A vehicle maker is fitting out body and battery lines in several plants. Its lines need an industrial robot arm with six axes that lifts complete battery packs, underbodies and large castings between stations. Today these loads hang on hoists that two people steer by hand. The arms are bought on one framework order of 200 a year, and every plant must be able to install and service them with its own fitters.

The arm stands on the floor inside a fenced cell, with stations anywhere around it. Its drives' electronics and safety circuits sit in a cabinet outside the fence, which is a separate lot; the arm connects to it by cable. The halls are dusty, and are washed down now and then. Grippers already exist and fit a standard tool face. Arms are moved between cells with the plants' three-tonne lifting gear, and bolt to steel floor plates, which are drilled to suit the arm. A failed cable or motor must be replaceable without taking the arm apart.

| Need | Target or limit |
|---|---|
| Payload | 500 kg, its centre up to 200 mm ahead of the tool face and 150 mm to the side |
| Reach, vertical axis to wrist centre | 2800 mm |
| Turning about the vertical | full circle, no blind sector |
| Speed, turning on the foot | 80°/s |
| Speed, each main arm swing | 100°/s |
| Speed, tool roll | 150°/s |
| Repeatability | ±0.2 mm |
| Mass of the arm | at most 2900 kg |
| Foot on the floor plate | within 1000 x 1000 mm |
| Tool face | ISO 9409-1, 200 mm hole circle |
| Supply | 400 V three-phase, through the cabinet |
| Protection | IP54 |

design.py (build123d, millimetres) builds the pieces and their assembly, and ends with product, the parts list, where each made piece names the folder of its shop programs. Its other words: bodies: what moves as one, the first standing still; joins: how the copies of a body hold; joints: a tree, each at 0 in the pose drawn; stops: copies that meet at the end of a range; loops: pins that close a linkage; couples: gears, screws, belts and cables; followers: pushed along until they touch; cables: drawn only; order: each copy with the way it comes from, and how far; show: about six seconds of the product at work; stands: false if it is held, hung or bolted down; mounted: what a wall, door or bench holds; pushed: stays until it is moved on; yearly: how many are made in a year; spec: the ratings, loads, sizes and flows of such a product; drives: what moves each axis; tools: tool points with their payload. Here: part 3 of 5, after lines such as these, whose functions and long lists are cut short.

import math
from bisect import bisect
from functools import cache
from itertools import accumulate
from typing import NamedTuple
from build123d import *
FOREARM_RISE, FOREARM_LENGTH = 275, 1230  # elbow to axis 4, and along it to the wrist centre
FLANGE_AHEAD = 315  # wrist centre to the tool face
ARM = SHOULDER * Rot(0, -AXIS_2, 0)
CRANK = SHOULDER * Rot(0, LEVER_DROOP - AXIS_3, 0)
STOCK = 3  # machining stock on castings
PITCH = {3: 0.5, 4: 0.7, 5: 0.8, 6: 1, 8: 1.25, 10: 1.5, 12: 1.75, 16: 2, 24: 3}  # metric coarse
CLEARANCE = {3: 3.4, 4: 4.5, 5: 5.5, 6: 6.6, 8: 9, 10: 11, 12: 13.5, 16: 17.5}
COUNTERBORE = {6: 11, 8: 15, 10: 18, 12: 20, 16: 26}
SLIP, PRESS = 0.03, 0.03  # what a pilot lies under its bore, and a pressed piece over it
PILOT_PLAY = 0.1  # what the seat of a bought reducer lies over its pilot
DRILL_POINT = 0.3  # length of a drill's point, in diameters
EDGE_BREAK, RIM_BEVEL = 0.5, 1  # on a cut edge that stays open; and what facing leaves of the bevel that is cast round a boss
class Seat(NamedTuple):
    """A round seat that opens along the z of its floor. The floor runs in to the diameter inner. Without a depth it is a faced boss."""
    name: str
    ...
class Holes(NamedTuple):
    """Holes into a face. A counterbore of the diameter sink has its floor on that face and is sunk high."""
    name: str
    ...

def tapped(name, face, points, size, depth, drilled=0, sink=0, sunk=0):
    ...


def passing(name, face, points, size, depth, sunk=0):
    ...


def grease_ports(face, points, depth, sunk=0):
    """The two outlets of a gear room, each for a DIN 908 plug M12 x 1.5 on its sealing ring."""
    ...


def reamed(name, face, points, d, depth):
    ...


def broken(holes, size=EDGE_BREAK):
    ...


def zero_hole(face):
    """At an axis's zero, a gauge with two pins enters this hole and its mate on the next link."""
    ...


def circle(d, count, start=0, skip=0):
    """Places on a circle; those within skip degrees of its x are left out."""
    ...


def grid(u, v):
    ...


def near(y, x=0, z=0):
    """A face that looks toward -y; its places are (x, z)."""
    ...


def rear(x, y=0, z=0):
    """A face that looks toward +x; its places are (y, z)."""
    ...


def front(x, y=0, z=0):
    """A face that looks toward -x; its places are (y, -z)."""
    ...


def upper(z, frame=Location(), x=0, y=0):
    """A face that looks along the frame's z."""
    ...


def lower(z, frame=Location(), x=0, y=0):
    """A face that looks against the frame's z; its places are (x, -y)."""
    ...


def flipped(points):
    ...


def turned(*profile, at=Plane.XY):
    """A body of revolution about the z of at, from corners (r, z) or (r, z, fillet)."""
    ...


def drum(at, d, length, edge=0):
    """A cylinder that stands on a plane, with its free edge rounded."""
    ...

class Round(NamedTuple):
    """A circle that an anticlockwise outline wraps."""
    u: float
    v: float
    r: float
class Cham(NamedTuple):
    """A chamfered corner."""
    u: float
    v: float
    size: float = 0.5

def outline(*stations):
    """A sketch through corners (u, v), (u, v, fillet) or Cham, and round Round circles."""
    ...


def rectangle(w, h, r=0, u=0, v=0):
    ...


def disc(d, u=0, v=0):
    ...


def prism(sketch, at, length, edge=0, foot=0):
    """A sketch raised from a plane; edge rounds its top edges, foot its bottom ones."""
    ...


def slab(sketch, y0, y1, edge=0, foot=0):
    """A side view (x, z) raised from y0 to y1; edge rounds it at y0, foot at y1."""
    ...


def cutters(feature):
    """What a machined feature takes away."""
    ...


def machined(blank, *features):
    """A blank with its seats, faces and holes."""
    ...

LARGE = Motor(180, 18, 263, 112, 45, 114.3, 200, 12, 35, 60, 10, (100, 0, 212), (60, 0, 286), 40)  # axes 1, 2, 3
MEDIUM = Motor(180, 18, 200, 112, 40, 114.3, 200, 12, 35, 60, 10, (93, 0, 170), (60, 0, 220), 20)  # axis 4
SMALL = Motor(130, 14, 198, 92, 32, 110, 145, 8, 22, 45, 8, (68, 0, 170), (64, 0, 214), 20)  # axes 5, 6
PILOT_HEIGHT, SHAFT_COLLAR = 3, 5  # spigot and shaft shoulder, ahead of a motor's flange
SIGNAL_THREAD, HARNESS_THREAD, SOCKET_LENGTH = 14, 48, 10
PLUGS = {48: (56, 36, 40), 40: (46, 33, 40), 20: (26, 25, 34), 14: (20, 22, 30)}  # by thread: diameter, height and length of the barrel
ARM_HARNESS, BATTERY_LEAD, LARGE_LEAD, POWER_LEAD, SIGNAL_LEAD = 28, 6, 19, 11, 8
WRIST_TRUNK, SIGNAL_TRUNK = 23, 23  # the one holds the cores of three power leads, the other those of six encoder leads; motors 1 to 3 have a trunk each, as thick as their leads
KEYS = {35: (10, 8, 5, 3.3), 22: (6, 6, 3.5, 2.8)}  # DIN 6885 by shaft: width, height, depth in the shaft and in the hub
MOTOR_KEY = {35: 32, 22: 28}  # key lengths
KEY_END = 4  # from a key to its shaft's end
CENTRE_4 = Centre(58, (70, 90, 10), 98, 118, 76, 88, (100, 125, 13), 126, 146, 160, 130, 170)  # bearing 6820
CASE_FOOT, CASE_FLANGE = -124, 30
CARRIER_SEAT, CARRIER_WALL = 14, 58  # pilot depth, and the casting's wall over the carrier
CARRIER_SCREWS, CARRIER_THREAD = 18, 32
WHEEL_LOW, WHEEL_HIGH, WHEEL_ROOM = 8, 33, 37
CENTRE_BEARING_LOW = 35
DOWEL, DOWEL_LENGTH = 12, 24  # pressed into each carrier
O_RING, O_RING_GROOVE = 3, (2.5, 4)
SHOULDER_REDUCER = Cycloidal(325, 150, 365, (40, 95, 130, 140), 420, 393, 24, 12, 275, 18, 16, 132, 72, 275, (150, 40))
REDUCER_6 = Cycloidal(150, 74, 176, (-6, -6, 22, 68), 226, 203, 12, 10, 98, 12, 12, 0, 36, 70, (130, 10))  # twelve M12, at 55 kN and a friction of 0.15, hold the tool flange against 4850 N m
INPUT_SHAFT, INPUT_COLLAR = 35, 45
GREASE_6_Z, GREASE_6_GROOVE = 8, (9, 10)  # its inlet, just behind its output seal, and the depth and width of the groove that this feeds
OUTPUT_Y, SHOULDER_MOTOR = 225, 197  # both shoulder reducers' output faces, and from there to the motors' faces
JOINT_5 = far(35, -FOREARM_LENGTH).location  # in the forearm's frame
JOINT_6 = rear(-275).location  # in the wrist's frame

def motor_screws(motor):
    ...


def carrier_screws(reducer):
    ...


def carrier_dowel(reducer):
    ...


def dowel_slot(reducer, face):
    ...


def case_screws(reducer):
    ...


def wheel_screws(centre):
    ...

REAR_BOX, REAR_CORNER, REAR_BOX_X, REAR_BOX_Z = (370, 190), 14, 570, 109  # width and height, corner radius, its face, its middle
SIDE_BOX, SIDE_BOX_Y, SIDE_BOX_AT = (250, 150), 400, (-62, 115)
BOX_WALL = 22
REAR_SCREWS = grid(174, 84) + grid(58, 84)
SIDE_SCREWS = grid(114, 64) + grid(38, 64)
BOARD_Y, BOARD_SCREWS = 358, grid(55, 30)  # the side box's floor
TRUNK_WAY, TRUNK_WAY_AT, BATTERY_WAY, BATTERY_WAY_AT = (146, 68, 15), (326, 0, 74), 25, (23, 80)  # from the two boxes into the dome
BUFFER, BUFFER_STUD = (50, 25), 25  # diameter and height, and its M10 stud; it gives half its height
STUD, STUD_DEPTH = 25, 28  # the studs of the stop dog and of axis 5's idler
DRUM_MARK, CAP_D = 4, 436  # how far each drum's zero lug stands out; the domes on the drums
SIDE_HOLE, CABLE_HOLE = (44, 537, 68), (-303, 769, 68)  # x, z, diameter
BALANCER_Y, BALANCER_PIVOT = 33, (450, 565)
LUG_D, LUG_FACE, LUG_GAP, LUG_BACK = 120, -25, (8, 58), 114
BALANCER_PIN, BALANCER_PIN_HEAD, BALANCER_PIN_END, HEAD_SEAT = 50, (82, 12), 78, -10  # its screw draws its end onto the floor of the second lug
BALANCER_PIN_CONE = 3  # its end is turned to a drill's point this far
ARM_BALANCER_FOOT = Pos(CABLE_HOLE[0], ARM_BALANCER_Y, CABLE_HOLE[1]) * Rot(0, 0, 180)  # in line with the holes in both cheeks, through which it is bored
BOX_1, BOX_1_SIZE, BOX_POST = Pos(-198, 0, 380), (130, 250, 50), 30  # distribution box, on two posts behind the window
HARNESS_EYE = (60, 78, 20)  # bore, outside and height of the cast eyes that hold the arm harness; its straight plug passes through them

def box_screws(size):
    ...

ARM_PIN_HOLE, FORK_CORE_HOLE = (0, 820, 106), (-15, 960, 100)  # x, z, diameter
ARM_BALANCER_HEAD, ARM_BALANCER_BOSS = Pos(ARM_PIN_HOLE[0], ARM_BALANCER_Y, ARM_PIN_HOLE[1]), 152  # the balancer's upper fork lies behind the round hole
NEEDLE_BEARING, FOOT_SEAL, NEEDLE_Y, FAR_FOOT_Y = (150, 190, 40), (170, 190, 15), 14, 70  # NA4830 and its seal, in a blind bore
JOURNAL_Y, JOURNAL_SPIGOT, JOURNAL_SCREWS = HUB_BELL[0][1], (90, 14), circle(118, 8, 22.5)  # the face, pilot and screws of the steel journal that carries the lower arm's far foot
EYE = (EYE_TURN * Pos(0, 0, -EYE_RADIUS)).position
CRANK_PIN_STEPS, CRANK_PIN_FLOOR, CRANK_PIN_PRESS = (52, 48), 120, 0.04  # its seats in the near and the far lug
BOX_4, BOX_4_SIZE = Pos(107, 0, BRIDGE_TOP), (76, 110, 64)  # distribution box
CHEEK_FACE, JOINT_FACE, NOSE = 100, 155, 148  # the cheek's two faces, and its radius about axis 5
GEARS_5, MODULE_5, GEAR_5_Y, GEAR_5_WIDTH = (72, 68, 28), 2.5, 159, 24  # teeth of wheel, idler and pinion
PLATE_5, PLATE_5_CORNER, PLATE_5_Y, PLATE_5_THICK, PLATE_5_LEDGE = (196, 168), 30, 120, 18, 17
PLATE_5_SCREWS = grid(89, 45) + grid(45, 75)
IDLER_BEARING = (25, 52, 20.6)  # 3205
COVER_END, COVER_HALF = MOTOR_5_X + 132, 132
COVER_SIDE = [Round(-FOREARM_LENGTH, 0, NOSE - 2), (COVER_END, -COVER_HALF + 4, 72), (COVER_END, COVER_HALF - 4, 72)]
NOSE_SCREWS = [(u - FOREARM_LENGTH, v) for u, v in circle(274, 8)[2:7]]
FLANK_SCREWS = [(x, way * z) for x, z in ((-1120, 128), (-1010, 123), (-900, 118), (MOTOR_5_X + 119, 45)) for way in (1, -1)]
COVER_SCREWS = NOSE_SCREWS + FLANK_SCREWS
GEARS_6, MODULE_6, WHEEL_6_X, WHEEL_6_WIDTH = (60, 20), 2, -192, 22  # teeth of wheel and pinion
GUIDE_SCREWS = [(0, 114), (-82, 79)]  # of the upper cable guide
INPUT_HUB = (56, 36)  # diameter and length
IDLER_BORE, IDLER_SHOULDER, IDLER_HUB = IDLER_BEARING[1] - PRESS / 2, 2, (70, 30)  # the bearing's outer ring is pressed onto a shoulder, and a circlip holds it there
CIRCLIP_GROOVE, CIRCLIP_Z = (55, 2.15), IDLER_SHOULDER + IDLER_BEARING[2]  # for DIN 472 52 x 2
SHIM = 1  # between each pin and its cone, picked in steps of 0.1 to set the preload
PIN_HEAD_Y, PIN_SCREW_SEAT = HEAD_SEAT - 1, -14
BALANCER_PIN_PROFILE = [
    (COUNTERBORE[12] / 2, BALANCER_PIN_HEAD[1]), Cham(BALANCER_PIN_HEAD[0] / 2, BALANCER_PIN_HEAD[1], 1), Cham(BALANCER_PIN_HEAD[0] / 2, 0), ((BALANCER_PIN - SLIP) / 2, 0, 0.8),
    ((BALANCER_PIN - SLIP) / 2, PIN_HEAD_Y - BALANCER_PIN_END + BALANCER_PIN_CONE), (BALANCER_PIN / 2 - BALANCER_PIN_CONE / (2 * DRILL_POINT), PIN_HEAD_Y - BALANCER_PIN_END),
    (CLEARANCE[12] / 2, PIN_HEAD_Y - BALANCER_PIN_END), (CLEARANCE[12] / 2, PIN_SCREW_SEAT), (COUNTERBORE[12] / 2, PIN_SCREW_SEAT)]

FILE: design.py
def make_balancer_pin():
    return turned(*BALANCER_PIN_PROFILE)


def crank_pin_rounds():
    """Its seat in the near lug, its journal and its seat in the far lug: diameter, from, to."""
    near_lug, far_lug, floor = (PIN_HEAD_Y - y for y in (*LUG_GAP, CRANK_PIN_FLOOR))
    return [(CRANK_PIN_STEPS[0] + CRANK_PIN_PRESS, near_lug + 1, -0.4), (BALANCER_PIN - SLIP, far_lug + 2, near_lug - 1), (CRANK_PIN_STEPS[1] + CRANK_PIN_PRESS, floor + 1.5, far_lug)]


def crank_pin_profile():
    rounds, floor = crank_pin_rounds(), PIN_HEAD_Y - CRANK_PIN_FLOOR
    tip, mouth = CRANK_PIN_STEPS[1] / 2 - BALANCER_PIN_CONE / (2 * DRILL_POINT), CRANK_PIN_PULLER.d / 2
    return [(mouth, BALANCER_PIN_HEAD[1]), *BALANCER_PIN_PROFILE[1:3], (rounds[0][0] / 2, 0, 0.8), *[(d / 2, z) for d, low, high in rounds for z in (high, low)][1:],
            (CRANK_PIN_STEPS[1] / 2 - 1, floor - 0.6), (tip, floor - BALANCER_PIN_CONE), (CLEARANCE[12] / 2, floor - BALANCER_PIN_CONE), (CLEARANCE[12] / 2, PIN_SCREW_SEAT), (mouth, PIN_SCREW_SEAT)]


CRANK_PIN_PULLER = tapped("puller thread", upper(BALANCER_PIN_HEAD[1]), [(0, 0)], 24, 18, BALANCER_PIN_HEAD[1] - PIN_SCREW_SEAT)  # round its screw's head


def make_crank_pin():
    with BuildPart() as pin:
        add(turned(*crank_pin_profile()))
        add(drum(lower(BALANCER_PIN_HEAD[1]), CRANK_PIN_PULLER.thread, CRANK_PIN_PULLER.thread_depth), mode=Mode.SUBTRACT)
    return pin.part


JOURNAL_TRACK = JOURNAL_Y - NEEDLE_Y - NEEDLE_BEARING[2]  # from the crank's face to the needle bearing's inner ring
JOURNAL_END, JOURNAL_SINK = JOURNAL_TRACK + NEEDLE_BEARING[2] - 1, 14
JOURNAL_ROUNDS = [(JOURNAL_SPIGOT[0] - SLIP, -JOURNAL_SPIGOT[1], -0.4), (FOOT_SEAL[0], 0, JOURNAL_TRACK - 3), (NEEDLE_BEARING[0] + PRESS, JOURNAL_TRACK + 0.4, JOURNAL_END)]  # pilot, seal track and bearing seat: diameter, from, to
JOURNAL_HOLES = passing("screws", upper(JOURNAL_END - JOURNAL_SINK), JOURNAL_SCREWS, 12, JOURNAL_END - JOURNAL_SINK + 1, JOURNAL_SINK + 1)  # their 440 kN keep its face shut up to 12 kN m


def journal_profile():
    pilot, track, seat = (d / 2 for d, _, _ in JOURNAL_ROUNDS)
    return [(0, -JOURNAL_SPIGOT[1]), Cham(pilot, -JOURNAL_SPIGOT[1], 1), (pilot, 0, 0.8), Cham(track, 0), (track, JOURNAL_TRACK - 3), (track - 1.5, JOURNAL_TRACK),
            (seat, JOURNAL_TRACK, 0.8), Cham(seat, JOURNAL_END, 1), (0, JOURNAL_END)]


def make_crank_journal():
    return machined(turned(*journal_profile()), JOURNAL_HOLES)


STUD_COLLAR, STUD_COLLAR_TOP = 32, GEAR_5_Y + IDLER_SHOULDER - JOINT_FACE
STUD_TOP = STUD_COLLAR_TOP + 20
STUD_PROFILE = [(0, -STUD_DEPTH), Cham((STUD + PRESS) / 2, -STUD_DEPTH, 1), ((STUD + PRESS) / 2, 0, 0.4), (STUD_COLLAR / 2, 0), (STUD_COLLAR / 2, STUD_COLLAR_TOP),
                (IDLER_BEARING[0] / 2, STUD_COLLAR_TOP, 0.4), Cham(IDLER_BEARING[0] / 2, STUD_TOP), (0, STUD_TOP)]
STUD_HOLE = tapped("end screw", upper(STUD_TOP), [(0, 0)], 10, 24)


def make_idler_stud():
    return machined(turned(*STUD_PROFILE), STUD_HOLE)


END_WASHER, END_WASHER_THICK = 40, 6


def make_end_washer():
    with BuildPart() as washer:
        with BuildSketch():
            Circle(END_WASHER / 2)
            Circle(CLEARANCE[10] / 2, mode=Mode.SUBTRACT)
        extrude(amount=END_WASHER_THICK)
    return washer.part


# ---------------------------------------------------------------- shoulder: motor mount and dome
MOUNT_RIM, MOUNT_SHOULDER, MOUNT_COLLAR, MOUNT_BORE = 148, 183, 160, 70
MOUNT_TOP = SHOULDER_MOTOR - 0.1  # the motor's screws clamp the dome; its O-ring bridges this gap
MOUNT_CONE = [(186, MOUNT_RIM + STOCK), (180, 168), (160, MOUNT_SHOULDER)]
MOUNT_HOLLOW = [(MOUNT_BORE / 2, 155), (166, 153), (168, SHOULDER_REDUCER.levels[3] + 1)]
MOUNT_PORTS = grease_ports(upper(MOUNT_SHOULDER), [(128, way * 64) for way in (1, -1)], 33)  # outlets; the inlets lie beyond the reducers, in lower arm and crank
MOUNT_REGISTER = SHOULDER_REDUCER.spigot + 1.5 * PILOT_PLAY
MOUNT_PROFILE = [
    Cham(MOUNT_REGISTER / 2, SHOULDER_REDUCER.levels[2], 1), Cham(SHOULDER_REDUCER.case / 2, SHOULDER_REDUCER.levels[2], 1), Cham(SHOULDER_REDUCER.case / 2, MOUNT_RIM, 1),
    (MOUNT_CONE[0][0], MOUNT_RIM), *MOUNT_CONE, (MOUNT_COLLAR / 2, MOUNT_SHOULDER), Cham(MOUNT_COLLAR / 2, MOUNT_TOP, 1), Cham(LARGE.pilot / 2, MOUNT_TOP),
    (LARGE.pilot / 2, SHOULDER_MOTOR - 7), (MOUNT_BORE / 2, SHOULDER_MOTOR - 7), *MOUNT_HOLLOW, (MOUNT_REGISTER / 2, MOUNT_HOLLOW[-1][1])]
MOUNT_HOLES = [passing("case screws", upper(MOUNT_RIM), case_screws(SHOULDER_REDUCER), 12, MOUNT_RIM - SHOULDER_REDUCER.levels[2] + 1),
               tapped("motor screws", upper(MOUNT_SHOULDER), motor_screws(LARGE), LARGE.screw, 16, 20), MOUNT_PORTS]
CAP_LOW, CAP_HIGH, CAP_WALL, CAP_PAD, CAP_HUB = 154, 191, 7, 196, 236
CAP_BORE, CAP_FLAT, CAP_KNEE = MOUNT_COLLAR + 0.2, 330, 173  # from its flat top it slopes down to this height
CAP_PROFILE = [(CAP_D / 2 - CAP_WALL, CAP_LOW), (CAP_D / 2, CAP_LOW), (CAP_D / 2 - 1, CAP_KNEE, 12), (CAP_FLAT / 2, CAP_HIGH, 40), (CAP_BORE / 2, CAP_HIGH), Cham(CAP_BORE / 2, MOUNT_SHOULDER, 1),
               (CAP_HUB / 2, MOUNT_SHOULDER), (CAP_HUB / 2 + 1, CAP_HIGH - CAP_WALL + 1), (CAP_FLAT / 2 - 1, CAP_HIGH - CAP_WALL + 1, 34), (CAP_D / 2 - 1 - CAP_WALL, CAP_KNEE - 4, 6)]
CAP_HOLES = [passing("motor screws", upper(SHOULDER_MOTOR), motor_screws(LARGE), LARGE.screw, SHOULDER_MOTOR - MOUNT_SHOULDER + 1),
             Holes("grease plugs", upper(CAP_HIGH), MOUNT_PORTS.points, 22, CAP_WALL + 1)]


def make_motor_mount():
    return machined(turned(*MOUNT_PROFILE), *MOUNT_HOLES)


def dome_pad(height):
    """The square seat of the motor, with draft."""
    with BuildPart() as pad:
        with BuildSketch(Plane.XY.offset(CAP_HIGH - 1)):
            RectangleRounded(CAP_PAD, CAP_PAD, 16)
        extrude(amount=height - CAP_HIGH + 1, taper=5)
    return pad.part


def make_shoulder_dome():
    with BuildPart() as dome:
        add([turned(*CAP_PROFILE), dome_pad(SHOULDER_MOTOR)])
        add(drum(upper(CAP_HIGH - 2), CAP_BORE, 20), mode=Mode.SUBTRACT)
    return machined(dome.part, *CAP_HOLES)


# ---------------------------------------------------------------- wrist: motor plate, gear cover, guides, tool flange
PLATE_5_SINK = 8
PLATE_5_CUTS = [
    Seat("motor pilot", lower(PLATE_5_THICK + 1), SMALL.pilot, PLATE_5_THICK + 1, 0, 0.5, True),
    tapped("motor screws", lower(0), motor_screws(SMALL), SMALL.screw, PLATE_5_THICK + 4, PLATE_5_THICK + 8),
    passing("plate screws", upper(PLATE_5_THICK - PLATE_5_SINK), PLATE_5_SCREWS, 6, PLATE_5_THICK - PLATE_5_SINK + 1, PLATE_5_SINK + 1),
]


def make_motor_plate():
    return machined(prism(rectangle(*PLATE_5, PLATE_5_CORNER), Plane.XY, PLATE_5_THICK), *PLATE_5_CUTS)


COVER_HIGH, COVER_WALL, COVER_DRAFT, COVER_SCREW_SEAT = 51, 6, 2, 20  # over the joint face
COVER_ROOM = [Round(-FOREARM_LENGTH, 0, 120), (COVER_END - 27, -105, 48), (COVER_END - 27, 105, 48)]
COVER_HOLES = [passing("cover screws", upper(COVER_SCREW_SEAT), points, 8, COVER_SCREW_SEAT + 1, COVER_HIGH - COVER_SCREW_SEAT + 1)._replace(sink=sink)
               for points, sink in ((NOSE_SCREWS, 24), (FLANK_SCREWS, COUNTERBORE[8]))]  # those round the nose sit in open scallops
COVER_BOSS = 33  # how far down the bosses of its grease ports reach
COVER_PORTS = grease_ports(upper(COVER_HIGH - 5), [(-FOREARM_LENGTH - 105, 0), (COVER_END - 42, 0)], COVER_HIGH - COVER_BOSS - 2, 6)


def drafted(sketch, height, edge):
    with BuildPart() as body:
        extrude(sketch, amount=height, dir=(0, 0, 1), taper=COVER_DRAFT)
        fillet(body.edges().group_by(Axis.Z)[-1], edge)
    return body.part


def cover_room():
    with BuildPart() as room:
        add(drafted(outline(*COVER_ROOM), COVER_HIGH - COVER_WALL, 8))
        add([turned((0, COVER_BOSS), (18, COVER_BOSS, 3), (21, COVER_HIGH), (0, COVER_HIGH), at=upper(0, x=x, y=y)) for x, y in COVER_PORTS.points], mode=Mode.SUBTRACT)
    return room.part


@cache
def cover_casting():
    with BuildPart() as cover:
        add(drafted(outline(*COVER_SIDE), COVER_HIGH, 16))
        add(cover_room(), mode=Mode.SUBTRACT)
    return cover.part


def cover_pockets():
    """The pockets of its screws and plugs."""
    return [drum(upper(0, holes.face.location, *at), holes.sink, holes.sunk) for holes in (*COVER_HOLES, COVER_PORTS) for at in holes.points]


def pocket_rims(cover):
    """The edges where those pockets break through the cast skin. Only their walls have no draft."""
    walls = cover.faces().filter_by(lambda face: abs(face.normal_at().Z) < 0.001)
    floors = cover.faces().filter_by(Plane.XY).filter_by(lambda face: round(face.center().Z, 2) in [holes.face.origin.Z for holes in (*COVER_HOLES, COVER_PORTS)])
    skin = (cover.faces() - walls - floors).edges()
    return (walls + floors).edges().filter_by(lambda edge: edge in skin)


def make_gear_cover():
    with BuildPart() as cover:
        add(cover_casting())
        add(cover_pockets(), mode=Mode.SUBTRACT)
        chamfer(pocket_rims(cover), EDGE_BREAK)
    return machined(cover.part, *[holes._replace(sink=0) for holes in (*COVER_HOLES, COVER_PORTS)])


GUIDE_R, GUIDE_THICK, GUIDE_FOOT, GUIDE_GROOVE, GUIDE_SINK = 155, 34, 67, (22, 8), 8.5  # its groove, in which motor 6's two leads wind up: width, depth
GUIDE_NOSE, GUIDE_NOSE_ANGLE = 36, 97  # the groove runs on round a nose, off which the leads peel as the wrist tilts up
NOSE_AT, NOSE_FLOOR = circle(2 * (GUIDE_R - GUIDE_NOSE), 1, GUIDE_NOSE_ANGLE)[0], GUIDE_NOSE - GUIDE_GROOVE[1]
GROOVE_CUTTER, GROOVE_END = 50, 190  # and runs out this far round it, with its slot cutter's diameter
GUIDE_TOE, GUIDE_NOTCH = (-112, 94), 10
CHANNEL, CHANNEL_END, CHANNEL_START = 12, 104, 180  # leads them under the nose: its width, its rear end, and where round the nose it comes out
CHANNEL_FLARE = (245, 40)  # its outer wall opens along a tangent, so that the leads touch no edge at the end of the upward tilt: where round the nose, and how far
CHANNEL_Z, CHANNEL_FLOOR = NOSE_AT[1] - NOSE_FLOOR - CHANNEL / 2, -GUIDE_GROOVE[0] / 2
TIE_XS, TIE_HOLE, TIE_SAG = (-4, 10), 8, 1.5  # two cable ties hold them in it
TIE_Z = CHANNEL_Z - CHANNEL / 2 + POWER_LEAD + TIE_SAG

GUIDE_HOLES = [passing("screws", face(z), points, 8, GUIDE_THICK / 2, GUIDE_SINK + 1)
               for face, z, points in ((upper, GUIDE_THICK / 2 - GUIDE_SINK, GUIDE_SCREWS), (lower, GUIDE_SINK - GUIDE_THICK / 2, flipped(GUIDE_SCREWS)))]
TIE_HOLES = Holes("tie holes", upper(GUIDE_THICK / 2), [(x, TIE_Z) for x in TIE_XS], TIE_HOLE, GUIDE_THICK + 1)


def guide_rim(inset=0):
    """The guide's arc and nose as one outline; with an inset, the floor of its groove."""
    with BuildSketch() as rim:
        Circle(GUIDE_R - inset)
        Polygon((0, 0), (300, 0), (300, 300), circle(600, 1, GUIDE_NOSE_ANGLE)[0], align=None, mode=Mode.INTERSECT)
        add(disc(2 * (GUIDE_NOSE - inset), *NOSE_AT))
    return rim.sketch


def guide_side():
    with BuildSketch() as side:
        add([guide_rim(), outline((GUIDE_TOE[0], GUIDE_FOOT, 4), (0, GUIDE_FOOT), (0, GUIDE_TOE[1]), (*GUIDE_TOE, 8))])
        Rectangle(600, 2 * GUIDE_FOOT, mode=Mode.SUBTRACT)
        fillet(side.vertices().sort_by_distance((GUIDE_R, GUIDE_FOOT))[0], 3)
        fillet(side.vertices().sort_by_distance((NOSE_AT[0] - GUIDE_NOSE, GUIDE_TOE[1]))[0], GUIDE_NOTCH)
    return side.sketch


def round_nose(r, angle):
    return Vector(NOSE_AT) + Vector(circle(2 * r, 1, angle)[0])


def channel_path():
    """The middle of the channel, from its rear end to its mouth."""
    r = NOSE_FLOOR + CHANNEL / 2
    with BuildLine() as path:
        Line((CHANNEL_END, CHANNEL_Z), round_nose(r, 270))
        RadiusArc(round_nose(r, 270), round_nose(r, CHANNEL_START), r)
    return path.wire()


def flare_path():
    angle, length = CHANNEL_FLARE
    start = round_nose(NOSE_FLOOR + CHANNEL / 2, angle)
    return Edge.make_line(start, start + Vector(circle(2 * length, 1, angle - 90)[0]))


def make_cable_guide():
    width, depth = GUIDE_GROOVE
    with BuildSketch() as groove:
        add(outline((300, 0), (300, 300), (-100, 300), tuple(round_nose(NOSE_FLOOR + GROOVE_CUTTER / 2, GROOVE_END))[:2], NOSE_AT, (0, 0)))
        add(guide_rim(depth), mode=Mode.SUBTRACT)
        add(disc(GROOVE_CUTTER, *tuple(round_nose(NOSE_FLOOR + GROOVE_CUTTER / 2, GROOVE_END))[:2]))
    with BuildSketch() as channel:
        SlotArc(channel_path(), CHANNEL)
        SlotArc(flare_path(), CHANNEL)
    with BuildPart() as guide:
        extrude(guide_side(), amount=GUIDE_THICK / 2, both=True)
        add(prism(groove.sketch, upper(-width / 2), width), mode=Mode.SUBTRACT)
        add(prism(channel.sketch, upper(CHANNEL_FLOOR), GUIDE_THICK), mode=Mode.SUBTRACT)
        add([hole for holes in (*GUIDE_HOLES, TIE_HOLES) for hole in cutters(holes)], mode=Mode.SUBTRACT)
    return guide.part


FLANGE_D, FLANGE_RECESS, FLANGE_RECESS_DEPTH, FLANGE_CIRCLE = 250, 125, 9, 200  # ISO 9409-1-200-11-M16
FLANGE_BACK, FLANGE_SPIGOT, FLANGE_SCREW_SEAT = -FLANGE_AHEAD - JOINT_6.position.X, (50, 4), -25
LID_D, LID_THICK = 120, 3  # the cap over the screws' heads
FLANGE_POINTS = circle(FLANGE_CIRCLE, 12, 15)
FLANGE_PROFILE = [
    (0, -FLANGE_RECESS_DEPTH - LID_THICK), (LID_D / 2, -FLANGE_RECESS_DEPTH - LID_THICK), (LID_D / 2, -FLANGE_RECESS_DEPTH), (FLANGE_RECESS / 2, -FLANGE_RECESS_DEPTH), Cham(FLANGE_RECESS / 2, 0, 1),
    Cham(FLANGE_D / 2, 0, 1.5), (FLANGE_D / 2, -20), (110, -32), (73, -32), Cham(73, FLANGE_BACK), ((FLANGE_SPIGOT[0] - SLIP) / 2, FLANGE_BACK),
    Cham((FLANGE_SPIGOT[0] - SLIP) / 2, FLANGE_BACK - FLANGE_SPIGOT[1]), (0, FLANGE_BACK - FLANGE_SPIGOT[1])]
FLANGE_HOLES = [
    broken(tapped("tool screws", upper(0), FLANGE_POINTS[1:], 16, 24, 36)),
    broken(reamed("tool pin", upper(0), FLANGE_POINTS[:1], 12, 16)),
    passing("carrier screws", upper(FLANGE_SCREW_SEAT), carrier_screws(REDUCER_6), 12, FLANGE_SCREW_SEAT - FLANGE_BACK + 1, -FLANGE_SCREW_SEAT - FLANGE_RECESS_DEPTH - LID_THICK + 1),
    zero_hole(near(-FLANGE_D / 2, 0, -10)),
]
FLANGE_SLOT = dowel_slot(REDUCER_6, lower(FLANGE_BACK))
LID_PROFILE = [(0, 0), Cham((LID_D + 3 * PRESS) / 2, 0), ((LID_D + 3 * PRESS) / 2, LID_THICK), (0, LID_THICK)]
LID_JACK = tapped("jacking screw", upper(LID_THICK), [(0, 0)], 4, LID_THICK + 2, LID_THICK + 4)  # a screw in it lifts the cap out


def make_tool_flange():
    return machined(turned(*FLANGE_PROFILE), FLANGE_SLOT, *FLANGE_HOLES)


def make_flange_cap():
    return machined(turned(*LID_PROFILE), LID_JACK)


# ---------------------------------------------------------------- plates, gaskets, grommets and the battery board
PANEL_THICK, GASKET_THICK, GASKET_SET = 5, 2, 1.6  # a gasket as cut, and as squeezed
CONNECTORS, CONNECTOR_CUTOUT, CONNECTOR_SCREWS = [(-70, 0), (70, 0)], (35, 112), grid(16, 65)  # size 24 B of EN 175301-801
BOARD, BOARD_CORNER, BOARD_THICK, BOARD_HOLE, STANDOFF = (124, 74), 3, 1.6, 3.2, 8
BOARD_PLUG, CELL_X, CELL_ROWS = (44, 14), 6, (-19, 0, 19)
HOLDER_PEGS, HOLDER_PEG_HOLE = [(-2.75, -6), (-49.23, 6)], 2.64  # of an AA cell holder, from its plus pin


def panel(size, corner, screws, thick, windows=(), holes=()):
    with BuildPart() as plate:
        with BuildSketch():
            RectangleRounded(*size, corner)
            for window in windows:
                add(window, mode=Mode.SUBTRACT)
            for d, points in [(CLEARANCE[6], screws), *holes]:
                with Locations(*points):
                    Circle(d / 2, mode=Mode.SUBTRACT)
        extrude(amount=thick)
    return plate.part


def box_mouth(size):
    return [rectangle(size[0] - 2 * BOX_WALL, size[1] - 2 * BOX_WALL, 10)]


CONNECTOR_POINTS = [(x + u, y + v) for x, y in CONNECTORS for u, v in CONNECTOR_SCREWS]


def make_connector_plate():
    with BuildPart() as plate:
        add(panel(REAR_BOX, REAR_CORNER, REAR_SCREWS, PANEL_THICK, [rectangle(*CONNECTOR_CUTOUT, 2, *at) for at in CONNECTORS], [(4, CONNECTOR_POINTS)]))
        chamfer(plate.faces().sort_by(Axis.Z)[-1].outer_wire().edges(), EDGE_BREAK)
    return plate.part


def make_connector_gasket():
    return panel(REAR_BOX, REAR_CORNER, REAR_SCREWS, GASKET_THICK, box_mouth(REAR_BOX))


def make_battery_lid():
    return panel(SIDE_BOX, 8, SIDE_SCREWS, PANEL_THICK)


def make_battery_gasket():
    return panel(SIDE_BOX, 8, SIDE_SCREWS, GASKET_THICK, box_mouth(SIDE_BOX))


def make_cover_gasket():
    with BuildPart() as gasket:
        with BuildSketch():
            add(outline(*COVER_SIDE))
            add(outline(*COVER_ROOM), mode=Mode.SUBTRACT)
            with Locations(*COVER_SCREWS):
                Circle(CLEARANCE[8] / 2, mode=Mode.SUBTRACT)
        extrude(amount=GASKET_THICK)
    return gasket.part


GROMMET_THICK, GROMMET_OVER, GROMMET_SLIT = 12, 3, 0.8  # each is cut larger than its hole, so that it shuts its slits and grips the leads
TRUNK_LEADS = [(-52, 15, LARGE_LEAD), (-24, 15, LARGE_LEAD), (4, 15, LARGE_LEAD), (-38, -14, WRIST_TRUNK), (22, -14, SIGNAL_TRUNK), (50, 15, BATTERY_LEAD)]  # places and diameters
SHOULDER_LEADS = [(-12, 0, LARGE_LEAD), (16, 0, SIGNAL_LEAD)]
FOREARM_LEADS = [(-11, -11, POWER_LEAD), (11, -11, SIGNAL_LEAD), (-11, 11, POWER_LEAD), (11, 11, SIGNAL_LEAD)]


def grommet(rim, leads):
    """A rubber plug with a hole for each lead, slit to its rim."""
    with BuildPart() as plug:
        with BuildSketch():
            add(rim)
            for u, v, d in leads:
                with Locations(Pos(u, v) * Rot(0, 0, 180 * (v < 0))):
                    Circle(d / 2, mode=Mode.SUBTRACT)
                    Rectangle(GROMMET_SLIT, 60, align=(Align.CENTER, Align.MIN), mode=Mode.SUBTRACT)
        extrude(amount=GROMMET_THICK)
    return plug.part


def make_trunk_grommet():
    return grommet(rectangle(TRUNK_WAY[0] + GROMMET_OVER, TRUNK_WAY[1] + GROMMET_OVER, TRUNK_WAY[2] + GROMMET_OVER / 2), TRUNK_LEADS)


def make_battery_grommet():
    return grommet(disc(BATTERY_WAY + 1), [(0, 0, BATTERY_LEAD)])


def make_shoulder_grommet():
    return grommet(disc(CABLE_HOLE[2] + GROMMET_OVER), SHOULDER_LEADS)


def make_forearm_grommet():
    return grommet(disc(CENTRE_4.way + GROMMET_OVER), FOREARM_LEADS)


def make_harness_grommet():
    return grommet(disc(HARNESS_EYE[0] + GROMMET_OVER), [(0, 0, ARM_HARNESS)])


def make_battery_board():
    with BuildPart() as board:
        with BuildSketch():
            RectangleRounded(*BOARD, BOARD_CORNER)
            with Locations(*BOARD_SCREWS):
                Circle(BOARD_HOLE / 2, mode=Mode.SUBTRACT)
            with Locations(*[(CELL_X + u, row + v) for row in CELL_ROWS for u, v in HOLDER_PEGS]):
                Circle(HOLDER_PEG_HOLE / 2, mode=Mode.SUBTRACT)
        extrude(amount=BOARD_THICK)
    return board.part


# ---------------------------------------------------------------- bought: servo motors
PLAY = 0.2  # between the fixed and the moving part of a bought unit
END_SHIELD, REAR_SHAFT = 28, 28
SHAFT_THREAD = 24


def brake_face(motor):
    return round(0.7 * motor.length)


def collar_of(motor):
    return motor.shaft + 10


def motor_section(motor, size):
    """A square body with its corners cut away over the flange screws."""
    notch = motor_screws(motor)[0][0] - motor.screw - 1
    with BuildSketch() as body:
        Rectangle(size, size)
        with GridLocations(2 * notch + 80, 2 * notch + 80, 2, 2):
            RectangleRounded(80, 80, motor.screw, mode=Mode.SUBTRACT)
        chamfer([corner for corner in body.vertices() if max(abs(corner.X), abs(corner.Y)) > size / 2 - 0.1], 5)
    return body.sketch


def socket(at, thread, foot):
    """A threaded, keyed socket on its square foot."""
    face = rear(*at)
    return [prism(rectangle(thread + 12, thread + 12, 3), face.offset(-foot), foot), drum(face, thread, SOCKET_LENGTH)]


def keyseat(d, length, end, way):
    """The slot of a DIN 6885 key on +x of a shaft that ends at z = end and points this way."""
    width, height, deep, _ = KEYS[d]
    with BuildPart() as slot:
        with BuildSketch(rear(d / 2 - deep, 0, end - way * (KEY_END + length / 2))):
            SlotOverall(length, width, rotation=90)
        extrude(amount=height)
    return slot.part


def key_place(d, length, end, way):
    return rear(d / 2 - KEYS[d][2], 0, end - way * (KEY_END + length / 2)).location * Rot(0, 0, 90)


def make_key(d, length):
    with BuildPart() as key:
        with BuildSketch():
            SlotOverall(length, KEYS[d][0])
        extrude(amount=KEYS[d][1])
    return key.part


def motor_o_ring(motor):
    """The bore of the O-ring in a motor's flange."""
    return round(motor.pilot) + 4


def make_motor_stator(motor):
    back, stack = brake_face(motor), 0.28 * motor.frame + 0.5
    with BuildPart() as stator:
        add(prism(rectangle(motor.frame, motor.frame, 10), Plane.XY, motor.flange))
        add(drum(lower(0), motor.pilot, PILOT_HEIGHT))
        add(prism(motor_section(motor, motor.frame - 4), upper(motor.flange), back - motor.flange))
        add(turned((0, -10), (collar_of(motor) / 2 + 0.05, -10), (collar_of(motor) / 2 + 0.05, END_SHIELD), (stack, END_SHIELD), (stack, back - 12),
                   (REAR_SHAFT / 2 + 0.05, back - 12), (REAR_SHAFT / 2 + 0.05, back + 1), (0, back + 1)), mode=Mode.SUBTRACT)
        add(ring(motor_o_ring(motor) + O_RING - O_RING_GROOVE[1], motor_o_ring(motor) + O_RING + O_RING_GROOVE[1], O_RING_GROOVE[0], 0), mode=Mode.SUBTRACT)
        add(cutters(passing("flange holes", upper(motor.flange), motor_screws(motor), motor.screw, motor.flange + 1)), mode=Mode.SUBTRACT)
    return stator.part


def make_motor_rotor(motor):
    """Shaft, magnet stack, brake disc and the encoder's disc."""
    back, stack, r, stub = brake_face(motor), 0.28 * motor.frame, motor.shaft / 2, REAR_SHAFT / 2
    with BuildPart() as rotor:
        add(turned((0, -motor.shaft_length), Cham(r, -motor.shaft_length, 1), (r, -SHAFT_COLLAR), (collar_of(motor) / 2, -SHAFT_COLLAR), (collar_of(motor) / 2, END_SHIELD + PLAY),
                   (stack, END_SHIELD + PLAY), (stack, back - 12 - PLAY), (stub, back - 12 - PLAY), (stub, back + 12), (stack, back + 12), (stack, back + 18), (stub, back + 18),
                   (stub, motor.length + 10), (stub + 8, motor.length + 10), (stub + 8, motor.length + 12), (0, motor.length + 12)))
        add(keyseat(motor.shaft, MOTOR_KEY[motor.shaft], -motor.shaft_length, -1), mode=Mode.SUBTRACT)
        add(cutters(tapped("end screw", lower(-motor.shaft_length), [(0, 0)], motor.shaft_screw, SHAFT_THREAD)), mode=Mode.SUBTRACT)
    return rotor.part


def make_motor_brake(motor):
    back, lining, stub = brake_face(motor), 0.28 * motor.frame + 1, REAR_SHAFT / 2 + 0.5
    with BuildPart() as brake:
        add(prism(motor_section(motor, motor.frame), upper(back), motor.length - back))
        add(socket(motor.power, motor.power_thread, motor.power[0] - motor.frame / 2 + 1))
        add(turned((0, back - 1), (stub, back - 1), (stub, back + 11.7), (lining, back + 11.7), (lining, back + 18.3), (stub, back + 18.3), (stub, motor.length + 1), (0, motor.length + 1)), mode=Mode.SUBTRACT)
    return brake.part


def make_motor_encoder(motor):
    half = motor.cap / 2
    with BuildPart() as encoder:
        add(prism(outline(*[Cham(u, v, 0.17 * motor.cap) for u, v in grid(half, half)]), upper(motor.length), motor.cap_length, 3))
        add(socket(motor.signal, SIGNAL_THREAD, motor.signal[0] - half + 1))
        add(drum(upper(motor.length - 1), REAR_SHAFT + 18, 15), mode=Mode.SUBTRACT)
    return encoder.part


def make_plug(thread, angled=True):
    """A circular plug with its coupling nut; an angled one lets its lead out toward +x."""
    d, high, length = PLUGS[thread]
    with BuildPart() as plug:
        add(turned((0, 0), Cham(d / 2, 0, 1), Cham(d / 2, SOCKET_LENGTH + 2, 1), (d / 2 - 3, SOCKET_LENGTH + 2), (d / 2 - 3, high + d / 2 - 2, 5), (0, high + d / 2 - 2)))
        if angled:
            add(drum(rear(0, 0, high), d - 7, length, 2))
        add(drum(Plane.XY, thread, SOCKET_LENGTH + 0.5), mode=Mode.SUBTRACT)
    return plug.part


# ---------------------------------------------------------------- bought: reducers
CENTRE_FOOT, CASE_FLOOR = -60, -119


def o_ring_groove(r, z, size=O_RING_GROOVE):
    deep, wide = size
    return [(r, z - wide / 2), (r - deep, z - wide / 2), (r - deep, z + wide / 2), (r, z + wide / 2)]


def o_ring_bore(reducer):
    return reducer.spigot - 2 * O_RING_GROOVE[0]


def carrier_o_ring(reducer):
    return reducer.carrier - 2 * O_RING_GROOVE[0]


def race(r, low, high, play=0):
    return [(r + play, low - play), (r + 8 + play, low - play), (r + 8 + play, high + play), (r + play, high + play)]


HOLLOW_O_RING, CARRIER_O_RING, CARRIER_FLANGE = CASE_FOOT + 9, -CARRIER_SEAT / 2, CARRIER_SEAT + 2
FLOOR_HOLE = 30  # four let grease into a hollow reducer; one lies behind the dowel, and takes the anvil when that is pressed in


def main_races(reducer, play=0):
    return [corner for row in reducer.rows for corner in race(reducer.carrier / 2 - 10, *row, play)]


def make_hollow_case(reducer):
    r, bore, foot, top = reducer.spigot / 2, reducer.carrier / 2 - 10, CASE_FOOT, reducer.seat + CASE_FLANGE
    sleeve, hollow = reducer.centre.sleeve / 2, reducer.centre.bore / 2
    floor = [(bore + PLAY, CASE_FLOOR), (sleeve, CASE_FLOOR), (sleeve, CENTRE_FOOT - PLAY), (hollow, CENTRE_FOOT - PLAY), (hollow, foot)]
    case = turned(*floor, Cham(r, foot, 1), *o_ring_groove(r, HOLLOW_O_RING), (r, reducer.seat), Cham(reducer.case / 2, reducer.seat, 1), Cham(reducer.case / 2, top, 1), (r, top),
                  Cham(r, -CARRIER_FLANGE - 3, 1), (bore + PLAY, -CARRIER_FLANGE - 3), *main_races(reducer, PLAY)[::-1])
    floor_holes = Holes("grease holes", lower(CASE_FOOT), circle(reducer.carrier_circle, 4), FLOOR_HOLE, CASE_FLOOR - CASE_FOOT + 1)
    return machined(case, floor_holes, passing("case holes", upper(top - reducer.sink), case_screws(reducer), 12, CASE_FLANGE - reducer.sink + 1, reducer.sink and reducer.sink + 1))


def make_hollow_carrier(reducer):
    r, gear, sleeve = reducer.carrier / 2, reducer.centre.gear / 2, reducer.centre.sleeve / 2
    carrier = turned((sleeve + PLAY, CASE_FLOOR + PLAY), (r - 10, CASE_FLOOR + PLAY), *main_races(reducer), (r - 10, -CARRIER_FLANGE), (r, -CARRIER_FLANGE),
                     *o_ring_groove(r, CARRIER_O_RING), Cham(r, 0), (gear + PLAY, 0), *race(gear, -45, -30, PLAY)[::-1], (gear + PLAY, CENTRE_FOOT - PLAY), (sleeve + PLAY, CENTRE_FOOT - PLAY))
    return machined(carrier, tapped("carrier screws", upper(0), carrier_screws(reducer), reducer.carrier_screw, CARRIER_THREAD), reamed("dowel", upper(0), carrier_dowel(reducer), DOWEL, DOWEL_LENGTH / 2))


def make_centre_gear(centre):
    gear, neck, top = centre.gear / 2, centre.bearing[0] / 2 + 0.01, CENTRE_BEARING_LOW + centre.bearing[2] - 0.5
    body = turned((centre.bore / 2, CENTRE_FOOT), (gear, CENTRE_FOOT), *race(gear, -45, -30), (gear, WHEEL_LOW), (neck, WHEEL_LOW), Cham(neck, top), (centre.bore / 2, top))
    return machined(body, tapped("wheel screws", upper(WHEEL_LOW), wheel_screws(centre), 8, 18))


def main_race(reducer):
    return reducer.o_ring + 6, reducer.o_ring + 22


def make_reducer_case(reducer, sunk=0, rear_o_ring=0, ports=()):
    r, bore, (start, low, high, end) = reducer.spigot / 2, reducer.carrier / 2, reducer.levels
    ahead = [Cham(r, start, 1), *o_ring_groove(r, reducer.o_ring), (r, low)] if start < low else []
    behind = [(r, high), *o_ring_groove(r, rear_o_ring or reducer.o_ring), Cham(r, end, 1)] if end > high else []
    case = turned((bore + PLAY, start), *ahead, Cham(reducer.case / 2, low, 1), Cham(reducer.case / 2, high, 1), *behind, (bore + PLAY, end), *race(bore, *main_race(reducer), PLAY)[::-1])
    return machined(case, passing("case holes", lower(low + sunk), case_screws(reducer), reducer.case_screw, high - low + 1, sunk and sunk + 1), *ports)


INPUT_RACE = (30, 44)


def make_reducer_carrier(reducer):
    r, shaft = reducer.carrier / 2, INPUT_COLLAR / 2
    recess = [] if reducer.head_seat else [(0, FLANGE_SPIGOT[1] + 1), (FLANGE_SPIGOT[0] / 2, FLANGE_SPIGOT[1] + 1), Cham(FLANGE_SPIGOT[0] / 2, 0)]
    groove = [] if reducer.head_seat else o_ring_groove(r, GREASE_6_Z, GREASE_6_GROOVE)
    carrier = turned(*(recess or [(0, 0)]), Cham(r, 0), *groove, *race(r, *main_race(reducer)), (r, reducer.length), (shaft + 8, reducer.length), (shaft + 8, 0.85 * reducer.length),
                     (shaft + PLAY, 0.85 * reducer.length), *race(shaft, *INPUT_RACE, PLAY)[::-1], (shaft + PLAY, INPUT_RACE[0] - 10 - PLAY), (0, INPUT_RACE[0] - 10 - PLAY))
    if reducer.head_seat:
        screws = passing("carrier screws", upper(reducer.head_seat), carrier_screws(reducer), reducer.carrier_screw, reducer.head_seat + 1, reducer.length - reducer.head_seat + 1)
    else:
        screws = tapped("carrier screws", lower(0), carrier_screws(reducer), reducer.carrier_screw, 24)
    bores = Holes("grease bores", upper(reducer.length), circle(reducer.bores[0], 3), reducer.bores[1], reducer.length - (GREASE_6_Z if groove else 0))
    return machined(carrier, screws, bores, reamed("dowel", lower(0), carrier_dowel(reducer), DOWEL, DOWEL_LENGTH / 2))


def input_stem():
    shaft = INPUT_COLLAR / 2
    return [(0, INPUT_RACE[0] - 10), (shaft, INPUT_RACE[0] - 10), *race(shaft, *INPUT_RACE)]


def make_input_gear():
    """The shoulder reducers' input gear, bored for the motor's shaft."""
    mouth, floor, (width, _, _, deep) = SHOULDER_MOTOR - SHAFT_COLLAR, SHOULDER_MOTOR - LARGE.shaft_length - 1, KEYS[LARGE.shaft]
    with BuildPart() as gear:
        add(turned(*input_stem(), (INPUT_COLLAR / 2, floor - 6), (28, floor - 6), (28, mouth), Cham(LARGE.shaft / 2, mouth), (LARGE.shaft / 2, floor), (0, floor)))
        with BuildSketch(Plane.XY.offset(floor)):
            Rectangle(LARGE.shaft / 2 + deep, width, align=(Align.MIN, Align.CENTER))
        extrude(amount=mouth - floor, mode=Mode.SUBTRACT)
    return gear.part


INPUT_5 = GEAR_5_Y + GEAR_5_WIDTH - JOINT_5.position.Y  # the outer face of the wheel on an input shaft
INPUT_6 = WHEEL_6_X + WHEEL_6_WIDTH - JOINT_6.position.X


def input_end(face):
    return face - 0.5


def input_key(face):
    return INPUT_SHAFT, MOTOR_KEY[INPUT_SHAFT], input_end(face) + KEY_END - 2, 1


def make_input_shaft(face):
    shoulder, end = face - INPUT_HUB[1], input_end(face)
    with BuildPart() as shaft:
        add(turned(*input_stem(), (INPUT_COLLAR / 2, shoulder), (INPUT_SHAFT / 2, shoulder), Cham(INPUT_SHAFT / 2, end), (0, end)))
        add([keyseat(*input_key(face)), *cutters(tapped("end screw", upper(end), [(0, 0)], 10, SHAFT_THREAD))], mode=Mode.SUBTRACT)
    return shaft.part


# ---------------------------------------------------------------- bought: bearings and seals
def ring(bore, outside, width, edge=0.5):
    return turned(Cham(bore / 2, 0, edge), Cham(outside / 2, 0, edge), Cham(outside / 2, width, edge), Cham(bore / 2, width, edge))


def ball_race(bearing, rows, outer):
    """One ring of a ball bearing, with its grooves."""
    bore, outside, width = bearing
    pitch, ball = (bore + outside) / 2, (outside - bore) / 4
    with BuildPart() as race_ring:
        add(ring(pitch + 0.8 * ball, outside, width) if outer else ring(bore, pitch - 0.8 * ball, width))
        with Locations(*[(0, 0, width * (k + 0.5) / rows) for k in range(rows)]):
            Torus(pitch / 2, (0.52 if outer else 0.47) * ball, mode=Mode.SUBTRACT)
    return race_ring.part


def make_ball_outer(bearing, rows=1):
    return ball_race(bearing, rows, True)


def make_ball_inner(bearing, rows=1):
    """The inner ring with its balls."""
    bore, outside, width = bearing
    pitch, ball = (bore + outside) / 2, (outside - bore) / 4
    with BuildPart() as inner:
        add(ring(bore, pitch - 0.8 * ball, width))
        with Locations(*[(0, 0, width * (k + 0.5) / rows) for k in range(rows)]):
            with PolarLocations(pitch / 2, round(1.8 * pitch / ball)):
                Sphere(ball / 2)
    return inner.part


TAPER = 15  # half angle of the outer raceways


def raceway(bearing, z):
    return (bearing[0] + 3 * bearing[1]) / 8 - 1 + z * math.tan(math.radians(TAPER))


def make_taper_outer(bearing):
    """Its back lies on z = 0."""
    wide = round(0.77 * bearing[2])
    return turned((raceway(bearing, 0) + 0.05, 0), Cham(bearing[1] / 2, 0, 1.5), Cham(bearing[1] / 2, wide), (raceway(bearing, wide) + 0.05, wide))


def make_taper_inner(bearing):
    """The cone with its rollers; its back lies on z = the bearing's width."""
    bore, outside, width = bearing
    roller, middle = (outside - bore) / 5, 0.45 * width
    with BuildPart() as cone:
        add(turned(Cham(bore / 2, 2), (raceway(bearing, 2) - roller + 0.5, 2), (raceway(bearing, width - 4) - roller + 0.5, width - 4), (raceway(bearing, width) - 0.7 * roller, width - 4),
                   (raceway(bearing, width) - 0.7 * roller, width), Cham(bore / 2, width, 1.5)))
        with PolarLocations(raceway(bearing, middle) - roller / 2 / math.cos(math.radians(TAPER)), round(4.6 * raceway(bearing, 0) / roller)):
            with Locations(Pos(0, 0, middle) * Rot(0, TAPER, 0)):
                Cylinder(roller / 2, 0.55 * width)
    return cone.part


NEEDLE_RACE, NEEDLE, NEEDLE_GROOVE, NEEDLE_HOLE = 165, 6, (1.5, 7), 4


def make_needle_outer():
    """The outer ring with its needles, and its groove and hole for grease."""
    _, outside, width = NEEDLE_BEARING
    with BuildPart() as outer:
        add(ring(NEEDLE_RACE + 2 * NEEDLE - 0.4, outside, width, 1))
        with Locations((0, 0, width / 2)):
            with PolarLocations((NEEDLE_RACE + NEEDLE) / 2 + 0.03, 48):
                Cylinder(NEEDLE / 2, width - 10)
        add(turned(*o_ring_groove(outside / 2, width / 2, NEEDLE_GROOVE)), mode=Mode.SUBTRACT)
        add(Rot(0, 0, 180 / 48) * drum(rear(NEEDLE_RACE / 2, 0, width / 2), NEEDLE_HOLE, 20), mode=Mode.SUBTRACT)
    return outer.part


def make_needle_inner():
    return ring(NEEDLE_BEARING[0], NEEDLE_RACE, NEEDLE_BEARING[2], 1)


ELBOW_SEAL, ROD_SEAL = (100, 140, 10), (75, 95, 5)
SEAL_OVER = 0.3  # the standard's press allowance on the outside


def make_seal(size):
    """A DIN 3760 shaft seal; its air side lies on z = 0."""
    r, outside, w = size[0] / 2, (size[1] + SEAL_OVER) / 2, size[2]
    return turned((r + 0.22 * w, 0), Cham(outside, 0), Cham(outside, w), (outside - 2, w), (outside - 2, 0.28 * w), (r + 0.34 * w, 0.28 * w), (r + 0.34 * w, 0.95 * w), (r + 0.23 * w, 0.95 * w), (r, 0.72 * w), (r + 0.2 * w, 0.28 * w))


def make_o_ring(bore):
    with BuildPart() as o_ring:
        Torus((bore + O_RING) / 2, O_RING / 2)
    return o_ring.part


CIRCLIP, CIRCLIP_LUG, CIRCLIP_GAP, PLIER_HOLE = (4.7, 2), 6.7, 7.6, 2.5  # DIN 472 52 x 2: its width and thickness


def make_circlip():
    r = CIRCLIP_GROOVE[0] / 2
    with BuildPart() as circlip:
        with BuildSketch():
            Circle(r)
            with Locations((0, -0.2 * CIRCLIP[0])):
                Circle(r - 0.8 * CIRCLIP[0], mode=Mode.SUBTRACT)
            add((disc(2 * r) - disc(2 * (r - CIRCLIP_LUG))) & rectangle(CIRCLIP_GAP + 4 * PLIER_HOLE, r, 0, 0, -r))
            Rectangle(CIRCLIP_GAP, 2 * r, align=(Align.CENTER, Align.MAX), mode=Mode.SUBTRACT)
            with Locations(*[(way * (CIRCLIP_GAP / 2 + PLIER_HOLE), CIRCLIP_LUG - r - 1.5) for way in (1, -1)]):
                Circle(PLIER_HOLE / 2, mode=Mode.SUBTRACT)
        extrude(amount=CIRCLIP[1])
    return circlip.part


def make_shim(pivot):
    return ring(pivot.bearing[0] + 1, pivot.shank, SHIM, 0)


# ---------------------------------------------------------------- bought: balancer, boxes, connectors, small parts
class Balancer(NamedTuple):
    """A nitrogen cylinder that pushes its two eyes apart. Its length counts from its own eye, the ram's from the ram's."""
    d: float
    bore: float
    length: float
    ram: float
    ram_length: float
    hollow: float  # the ram's bore, which adds to the gas room; the gas passes the piston


def aimed(start, end):
    """A frame in the arm's plane, with its z from one point toward another."""
    return Pos(start) * Rot(0, math.degrees(math.atan2((end - start).X, (end - start).Z)), 0)


CRANK_UNIT, ARM_UNIT = Balancer(105, 84, 620, 55, 570, 36), Balancer(90, 72, 520, 50, 640, 32)  # of axes 3 and 2
EYE_D, EYE_WIDTH, STEM_D, STEM_LENGTH = 106, 46, 40, 135
RAM_FLOOR, GAS_WAY = 120, 4  # where a ram's bore ends
VALVE_BLOCK, VALVE, GAUGE, VALVE_PITCH = (36, 76, 10), (14, 22), (40, 20), 38  # a charging valve under its cap and a gauge, side by side on a block
CRANK_VALVE, ARM_VALVE = rear(CRANK_UNIT.d / 2, 0, 200), front(-ARM_UNIT.ram / 2, 0, -150)  # on the barrel, over the turntable's rear; on the ram, in the gap between the lower arm's feet
BALANCER_ENDS = Vector(BALANCER_PIVOT[0], BALANCER_Y, BALANCER_PIVOT[1]), (CRANK * Pos(EYE.X, BALANCER_Y, EYE.Z)).position
ARM_BALANCER_ENDS = (ARM * ARM_BALANCER_HEAD).position, ARM_BALANCER_FOOT.position
BALANCER, ARM_BALANCER = aimed(*BALANCER_ENDS), aimed(*ARM_BALANCER_ENDS)
BALANCER_SPAN, ARM_BALANCER_SPAN = ((end - start).length for start, end in (BALANCER_ENDS, ARM_BALANCER_ENDS))


def balancer_eye():
    return slab(disc(EYE_D), -EYE_WIDTH / 2, EYE_WIDTH / 2, 2, 2)


def charged_at(body, face):
    """A balancer's part with its valve block, and the way from there into its gas room."""
    top = face.offset(VALVE_BLOCK[2])
    with BuildPart() as part:
        add([body, prism(rectangle(*VALVE_BLOCK[:2], 4), face.offset(-7), VALVE_BLOCK[2] + 7)])
        add([drum(top.shift_origin(top.from_local_coords((0, way * VALVE_PITCH / 2))), *size, 2) for way, size in ((1, VALVE), (-1, GAUGE))])
        add(drum(face.offset(-20).shift_origin(face.offset(-20).from_local_coords((0, VALVE_PITCH / 2))), GAS_WAY, 20 + VALVE_BLOCK[2]), mode=Mode.SUBTRACT)
    return part.part


def make_balancer_cylinder(unit, valve=None):
    start, end, gland = STEM_LENGTH, unit.length, unit.ram / 2 + 0.05
    with BuildPart() as cylinder:
        add([balancer_eye(), turned((0, 30), (STEM_D / 2, 30), (STEM_D / 2, start), (unit.d / 2, start, 12), Cham(unit.d / 2, end, 4), (0, end))])
        add([drum(near(50), BALANCER_PIN + 0.04, 100), turned((0, start + 20), (unit.bore / 2, start + 20), (unit.bore / 2, end - 40), (gland, end - 40), (gland, end + 1), (0, end + 1))], mode=Mode.SUBTRACT)
    return charged_at(cylinder.part, valve) if valve else cylinder.part


def make_balancer_ram(unit, valve=None):
    """Its eye lies at the origin."""
    piston, end, bore = unit.bore / 2 - 0.05, -unit.ram_length, unit.hollow / 2
    with BuildPart() as ram:
        add([balancer_eye(), turned((0, -30), (STEM_D / 2, -30), (STEM_D / 2, -90), (unit.ram / 2, -96), (unit.ram / 2, end + 20), (piston, end + 20), (piston, end), (bore, end), (bore, -RAM_FLOOR), (0, -RAM_FLOOR))])
        add([drum(near(50), BALANCER_PIN + 0.04, 100), *cutters(Holes("gas ways", lower(end), circle((unit.bore + unit.ram) / 2, 4), GAS_WAY, 21))], mode=Mode.SUBTRACT)
    return charged_at(ram.part, valve) if valve else ram.part


BOX_FOOT, GLAND = 5, (14, 26)  # a gland is this much wider than its cable, and this high
BOX_1_SOCKETS = {  # face and thread, by the lead that is plugged in
    "harness": (upper(BOX_1_SIZE[2], x=33, y=-92), HARNESS_THREAD),
    ("power", 1): (rear(BOX_1_SIZE[0] / 2, -95, 26), LARGE.power_thread), ("signal", 1): (rear(BOX_1_SIZE[0] / 2, -45, 26), SIGNAL_THREAD),
    ("power", 2): (upper(BOX_1_SIZE[2], x=-33, y=-92), LARGE.power_thread), ("signal", 2): (near(-BOX_1_SIZE[1] / 2, -36, 32), SIGNAL_THREAD),
    ("power", 3): (upper(BOX_1_SIZE[2], x=-33, y=92), LARGE.power_thread), ("signal", 3): (upper(BOX_1_SIZE[2], x=25, y=92), SIGNAL_THREAD),
}
BOX_4_SOCKETS = {
    "harness": (front(-BOX_4_SIZE[0] / 2, 20, BOX_4_SIZE[2] / 2), HARNESS_THREAD),
    ("power", 4): (rear(BOX_4_SIZE[0] / 2, -10, 32), MEDIUM.power_thread), ("signal", 4): (rear(BOX_4_SIZE[0] / 2, 28, 32), SIGNAL_THREAD),
    ("power", 5): (upper(BOX_4_SIZE[2], x=-19, y=0), SMALL.power_thread), ("signal", 5): (upper(BOX_4_SIZE[2], x=-19, y=36), SIGNAL_THREAD),
    ("power", 6): (upper(BOX_4_SIZE[2], x=19, y=0), SMALL.power_thread), ("signal", 6): (upper(BOX_4_SIZE[2], x=19, y=36), SIGNAL_THREAD),
}
BOX_1_GLANDS = [(upper(BOX_1_SIZE[2], x=x, y=y), d) for (x, y), (_, _, d) in zip(((-30, -38), (-30, 0), (-30, 38), (32, -21), (32, 21)), TRUNK_LEADS)]  # the five trunks are sold as its tails


def make_distribution_box(size, sockets, glands=()):
    feet = box_screws(size)
    with BuildPart() as box:
        add([prism(rectangle(*size[:2], 6), Plane.XY, size[2], 3), prism(rectangle(24, 2 * feet[1][1] + 16, 5), Plane.XY, BOX_FOOT)])
        add([drum(face, d, SOCKET_LENGTH) for face, d in sockets.values()] + [drum(face, d + GLAND[0], GLAND[1], 5) for face, d in glands])
        add(cutters(passing("feet", upper(BOX_FOOT), feet, 6, BOX_FOOT + 1)), mode=Mode.SUBTRACT)
    return box.part


CONNECTOR_FLANGE, CONNECTOR_INSERT = 4, 24


def make_heavy_connector():
    """A bulkhead housing with its insert and two locking levers."""
    with BuildPart() as connector:
        add([prism(rectangle(44, 140, 4), Plane.XY, CONNECTOR_FLANGE), prism(rectangle(43, 118, 5), Plane.XY, 29), prism(rectangle(34, 110, 2), lower(0), CONNECTOR_INSERT)])
        add([prism(rectangle(56, 10, 3, 0, way * 50), upper(14), 24, 2) for way in (1, -1)])
        add([prism(rectangle(34, 84, 2), upper(12), 40), *cutters(passing("flange holes", upper(CONNECTOR_FLANGE), CONNECTOR_SCREWS, 4, CONNECTOR_FLANGE + 1))], mode=Mode.SUBTRACT)
    return connector.part


HEADS = {3: (5.5, 2.5), 4: (7, 3), 6: (10, 5), 8: (13, 6), 10: (16, 8), 12: (18, 10), 16: (24, 14)}  # ISO 4762: head, hexagon socket


def with_socket(body, top, across, deep):
    with BuildPart() as screw:
        add(body)
        with BuildSketch(Plane.XY.offset(top)):
            RegularPolygon(across / 2, 6, major_radius=False)
        extrude(amount=-deep, mode=Mode.SUBTRACT)
    return screw.part


@cache
def make_screw(size, length):
    head, across = HEADS[size]
    return with_socket(turned((0, -length), Cham(size / 2, -length, 0.3 * PITCH[size]), (size / 2, 0), (head / 2, 0), Cham(head / 2, size, 0.09 * size), (0, size)), size, across, 0.55 * size)


def make_dowel(d, length):
    return turned((0, 0), Cham(d / 2, 0, d / 10), Cham(d / 2, length, d / 10), (0, length))


SEALING_RING = (12, 15.5, 1.5)


def make_grease_plug():
    return with_socket(turned((0, -12), Cham(6, -12, 1), (6, 0), (8.5, 0), Cham(8.5, 3), (0, 3)), 3, 6, 7)


def make_sealing_ring():
    return ring(SEALING_RING[0] + 0.2, *SEALING_RING[1:], 0.1)


SCREW_PLUG_TAPER_D = 12  # thread's major diameter, midway along
SCREW_PLUG_TAPER_PITCH = 1.5  # thread pitch
SCREW_PLUG_TAPER_L = 10  # length
SCREW_PLUG_TAPER_S = 6  # hexagon socket across flats
SCREW_PLUG_TAPER_SOCKET = 5  # socket depth


def make_screw_plug_taper_plug():
    with BuildPart() as plug:
        with Locations((0, 0, -SCREW_PLUG_TAPER_L / 2)):  # the thread tapers 1:16
            Cone(SCREW_PLUG_TAPER_D / 2 - SCREW_PLUG_TAPER_L / 64, SCREW_PLUG_TAPER_D / 2 + SCREW_PLUG_TAPER_L / 64, SCREW_PLUG_TAPER_L)
        chamfer(plug.edges().group_by(Axis.Z)[0] + plug.edges().group_by(Axis.Z)[-1], 0.6 * SCREW_PLUG_TAPER_PITCH)
        with BuildSketch():
            RegularPolygon(SCREW_PLUG_TAPER_S / 2, 6, major_radius=False)
        extrude(amount=-SCREW_PLUG_TAPER_SOCKET, mode=Mode.SUBTRACT)
    return plug.part

def make_buffer():
    return turned((0, -BUFFER_STUD), Cham(5, -BUFFER_STUD), (5, 0), (BUFFER[0] / 2, 0), (BUFFER[0] / 2, BUFFER[1], 4), (0, BUFFER[1]))


BLANKING_CAP, BLANKING_CAP_SUNK = (12, 3), 30  # its height and wall, and how deep it sits in the lower arm's round hole


def make_blanking_cap():
    r, (high, wall) = ARM_PIN_HOLE[2] / 2 + 0.5, BLANKING_CAP
    return turned((0, -wall), (r - wall, -wall), (r - wall, -high), Cham(r, -high, 1.5), (r, 0, 1), (0, 0))


TIE, TIE_HEAD = (4.8, 1.3), (8, 5.6)  # a cable tie's width and thickness, and its head
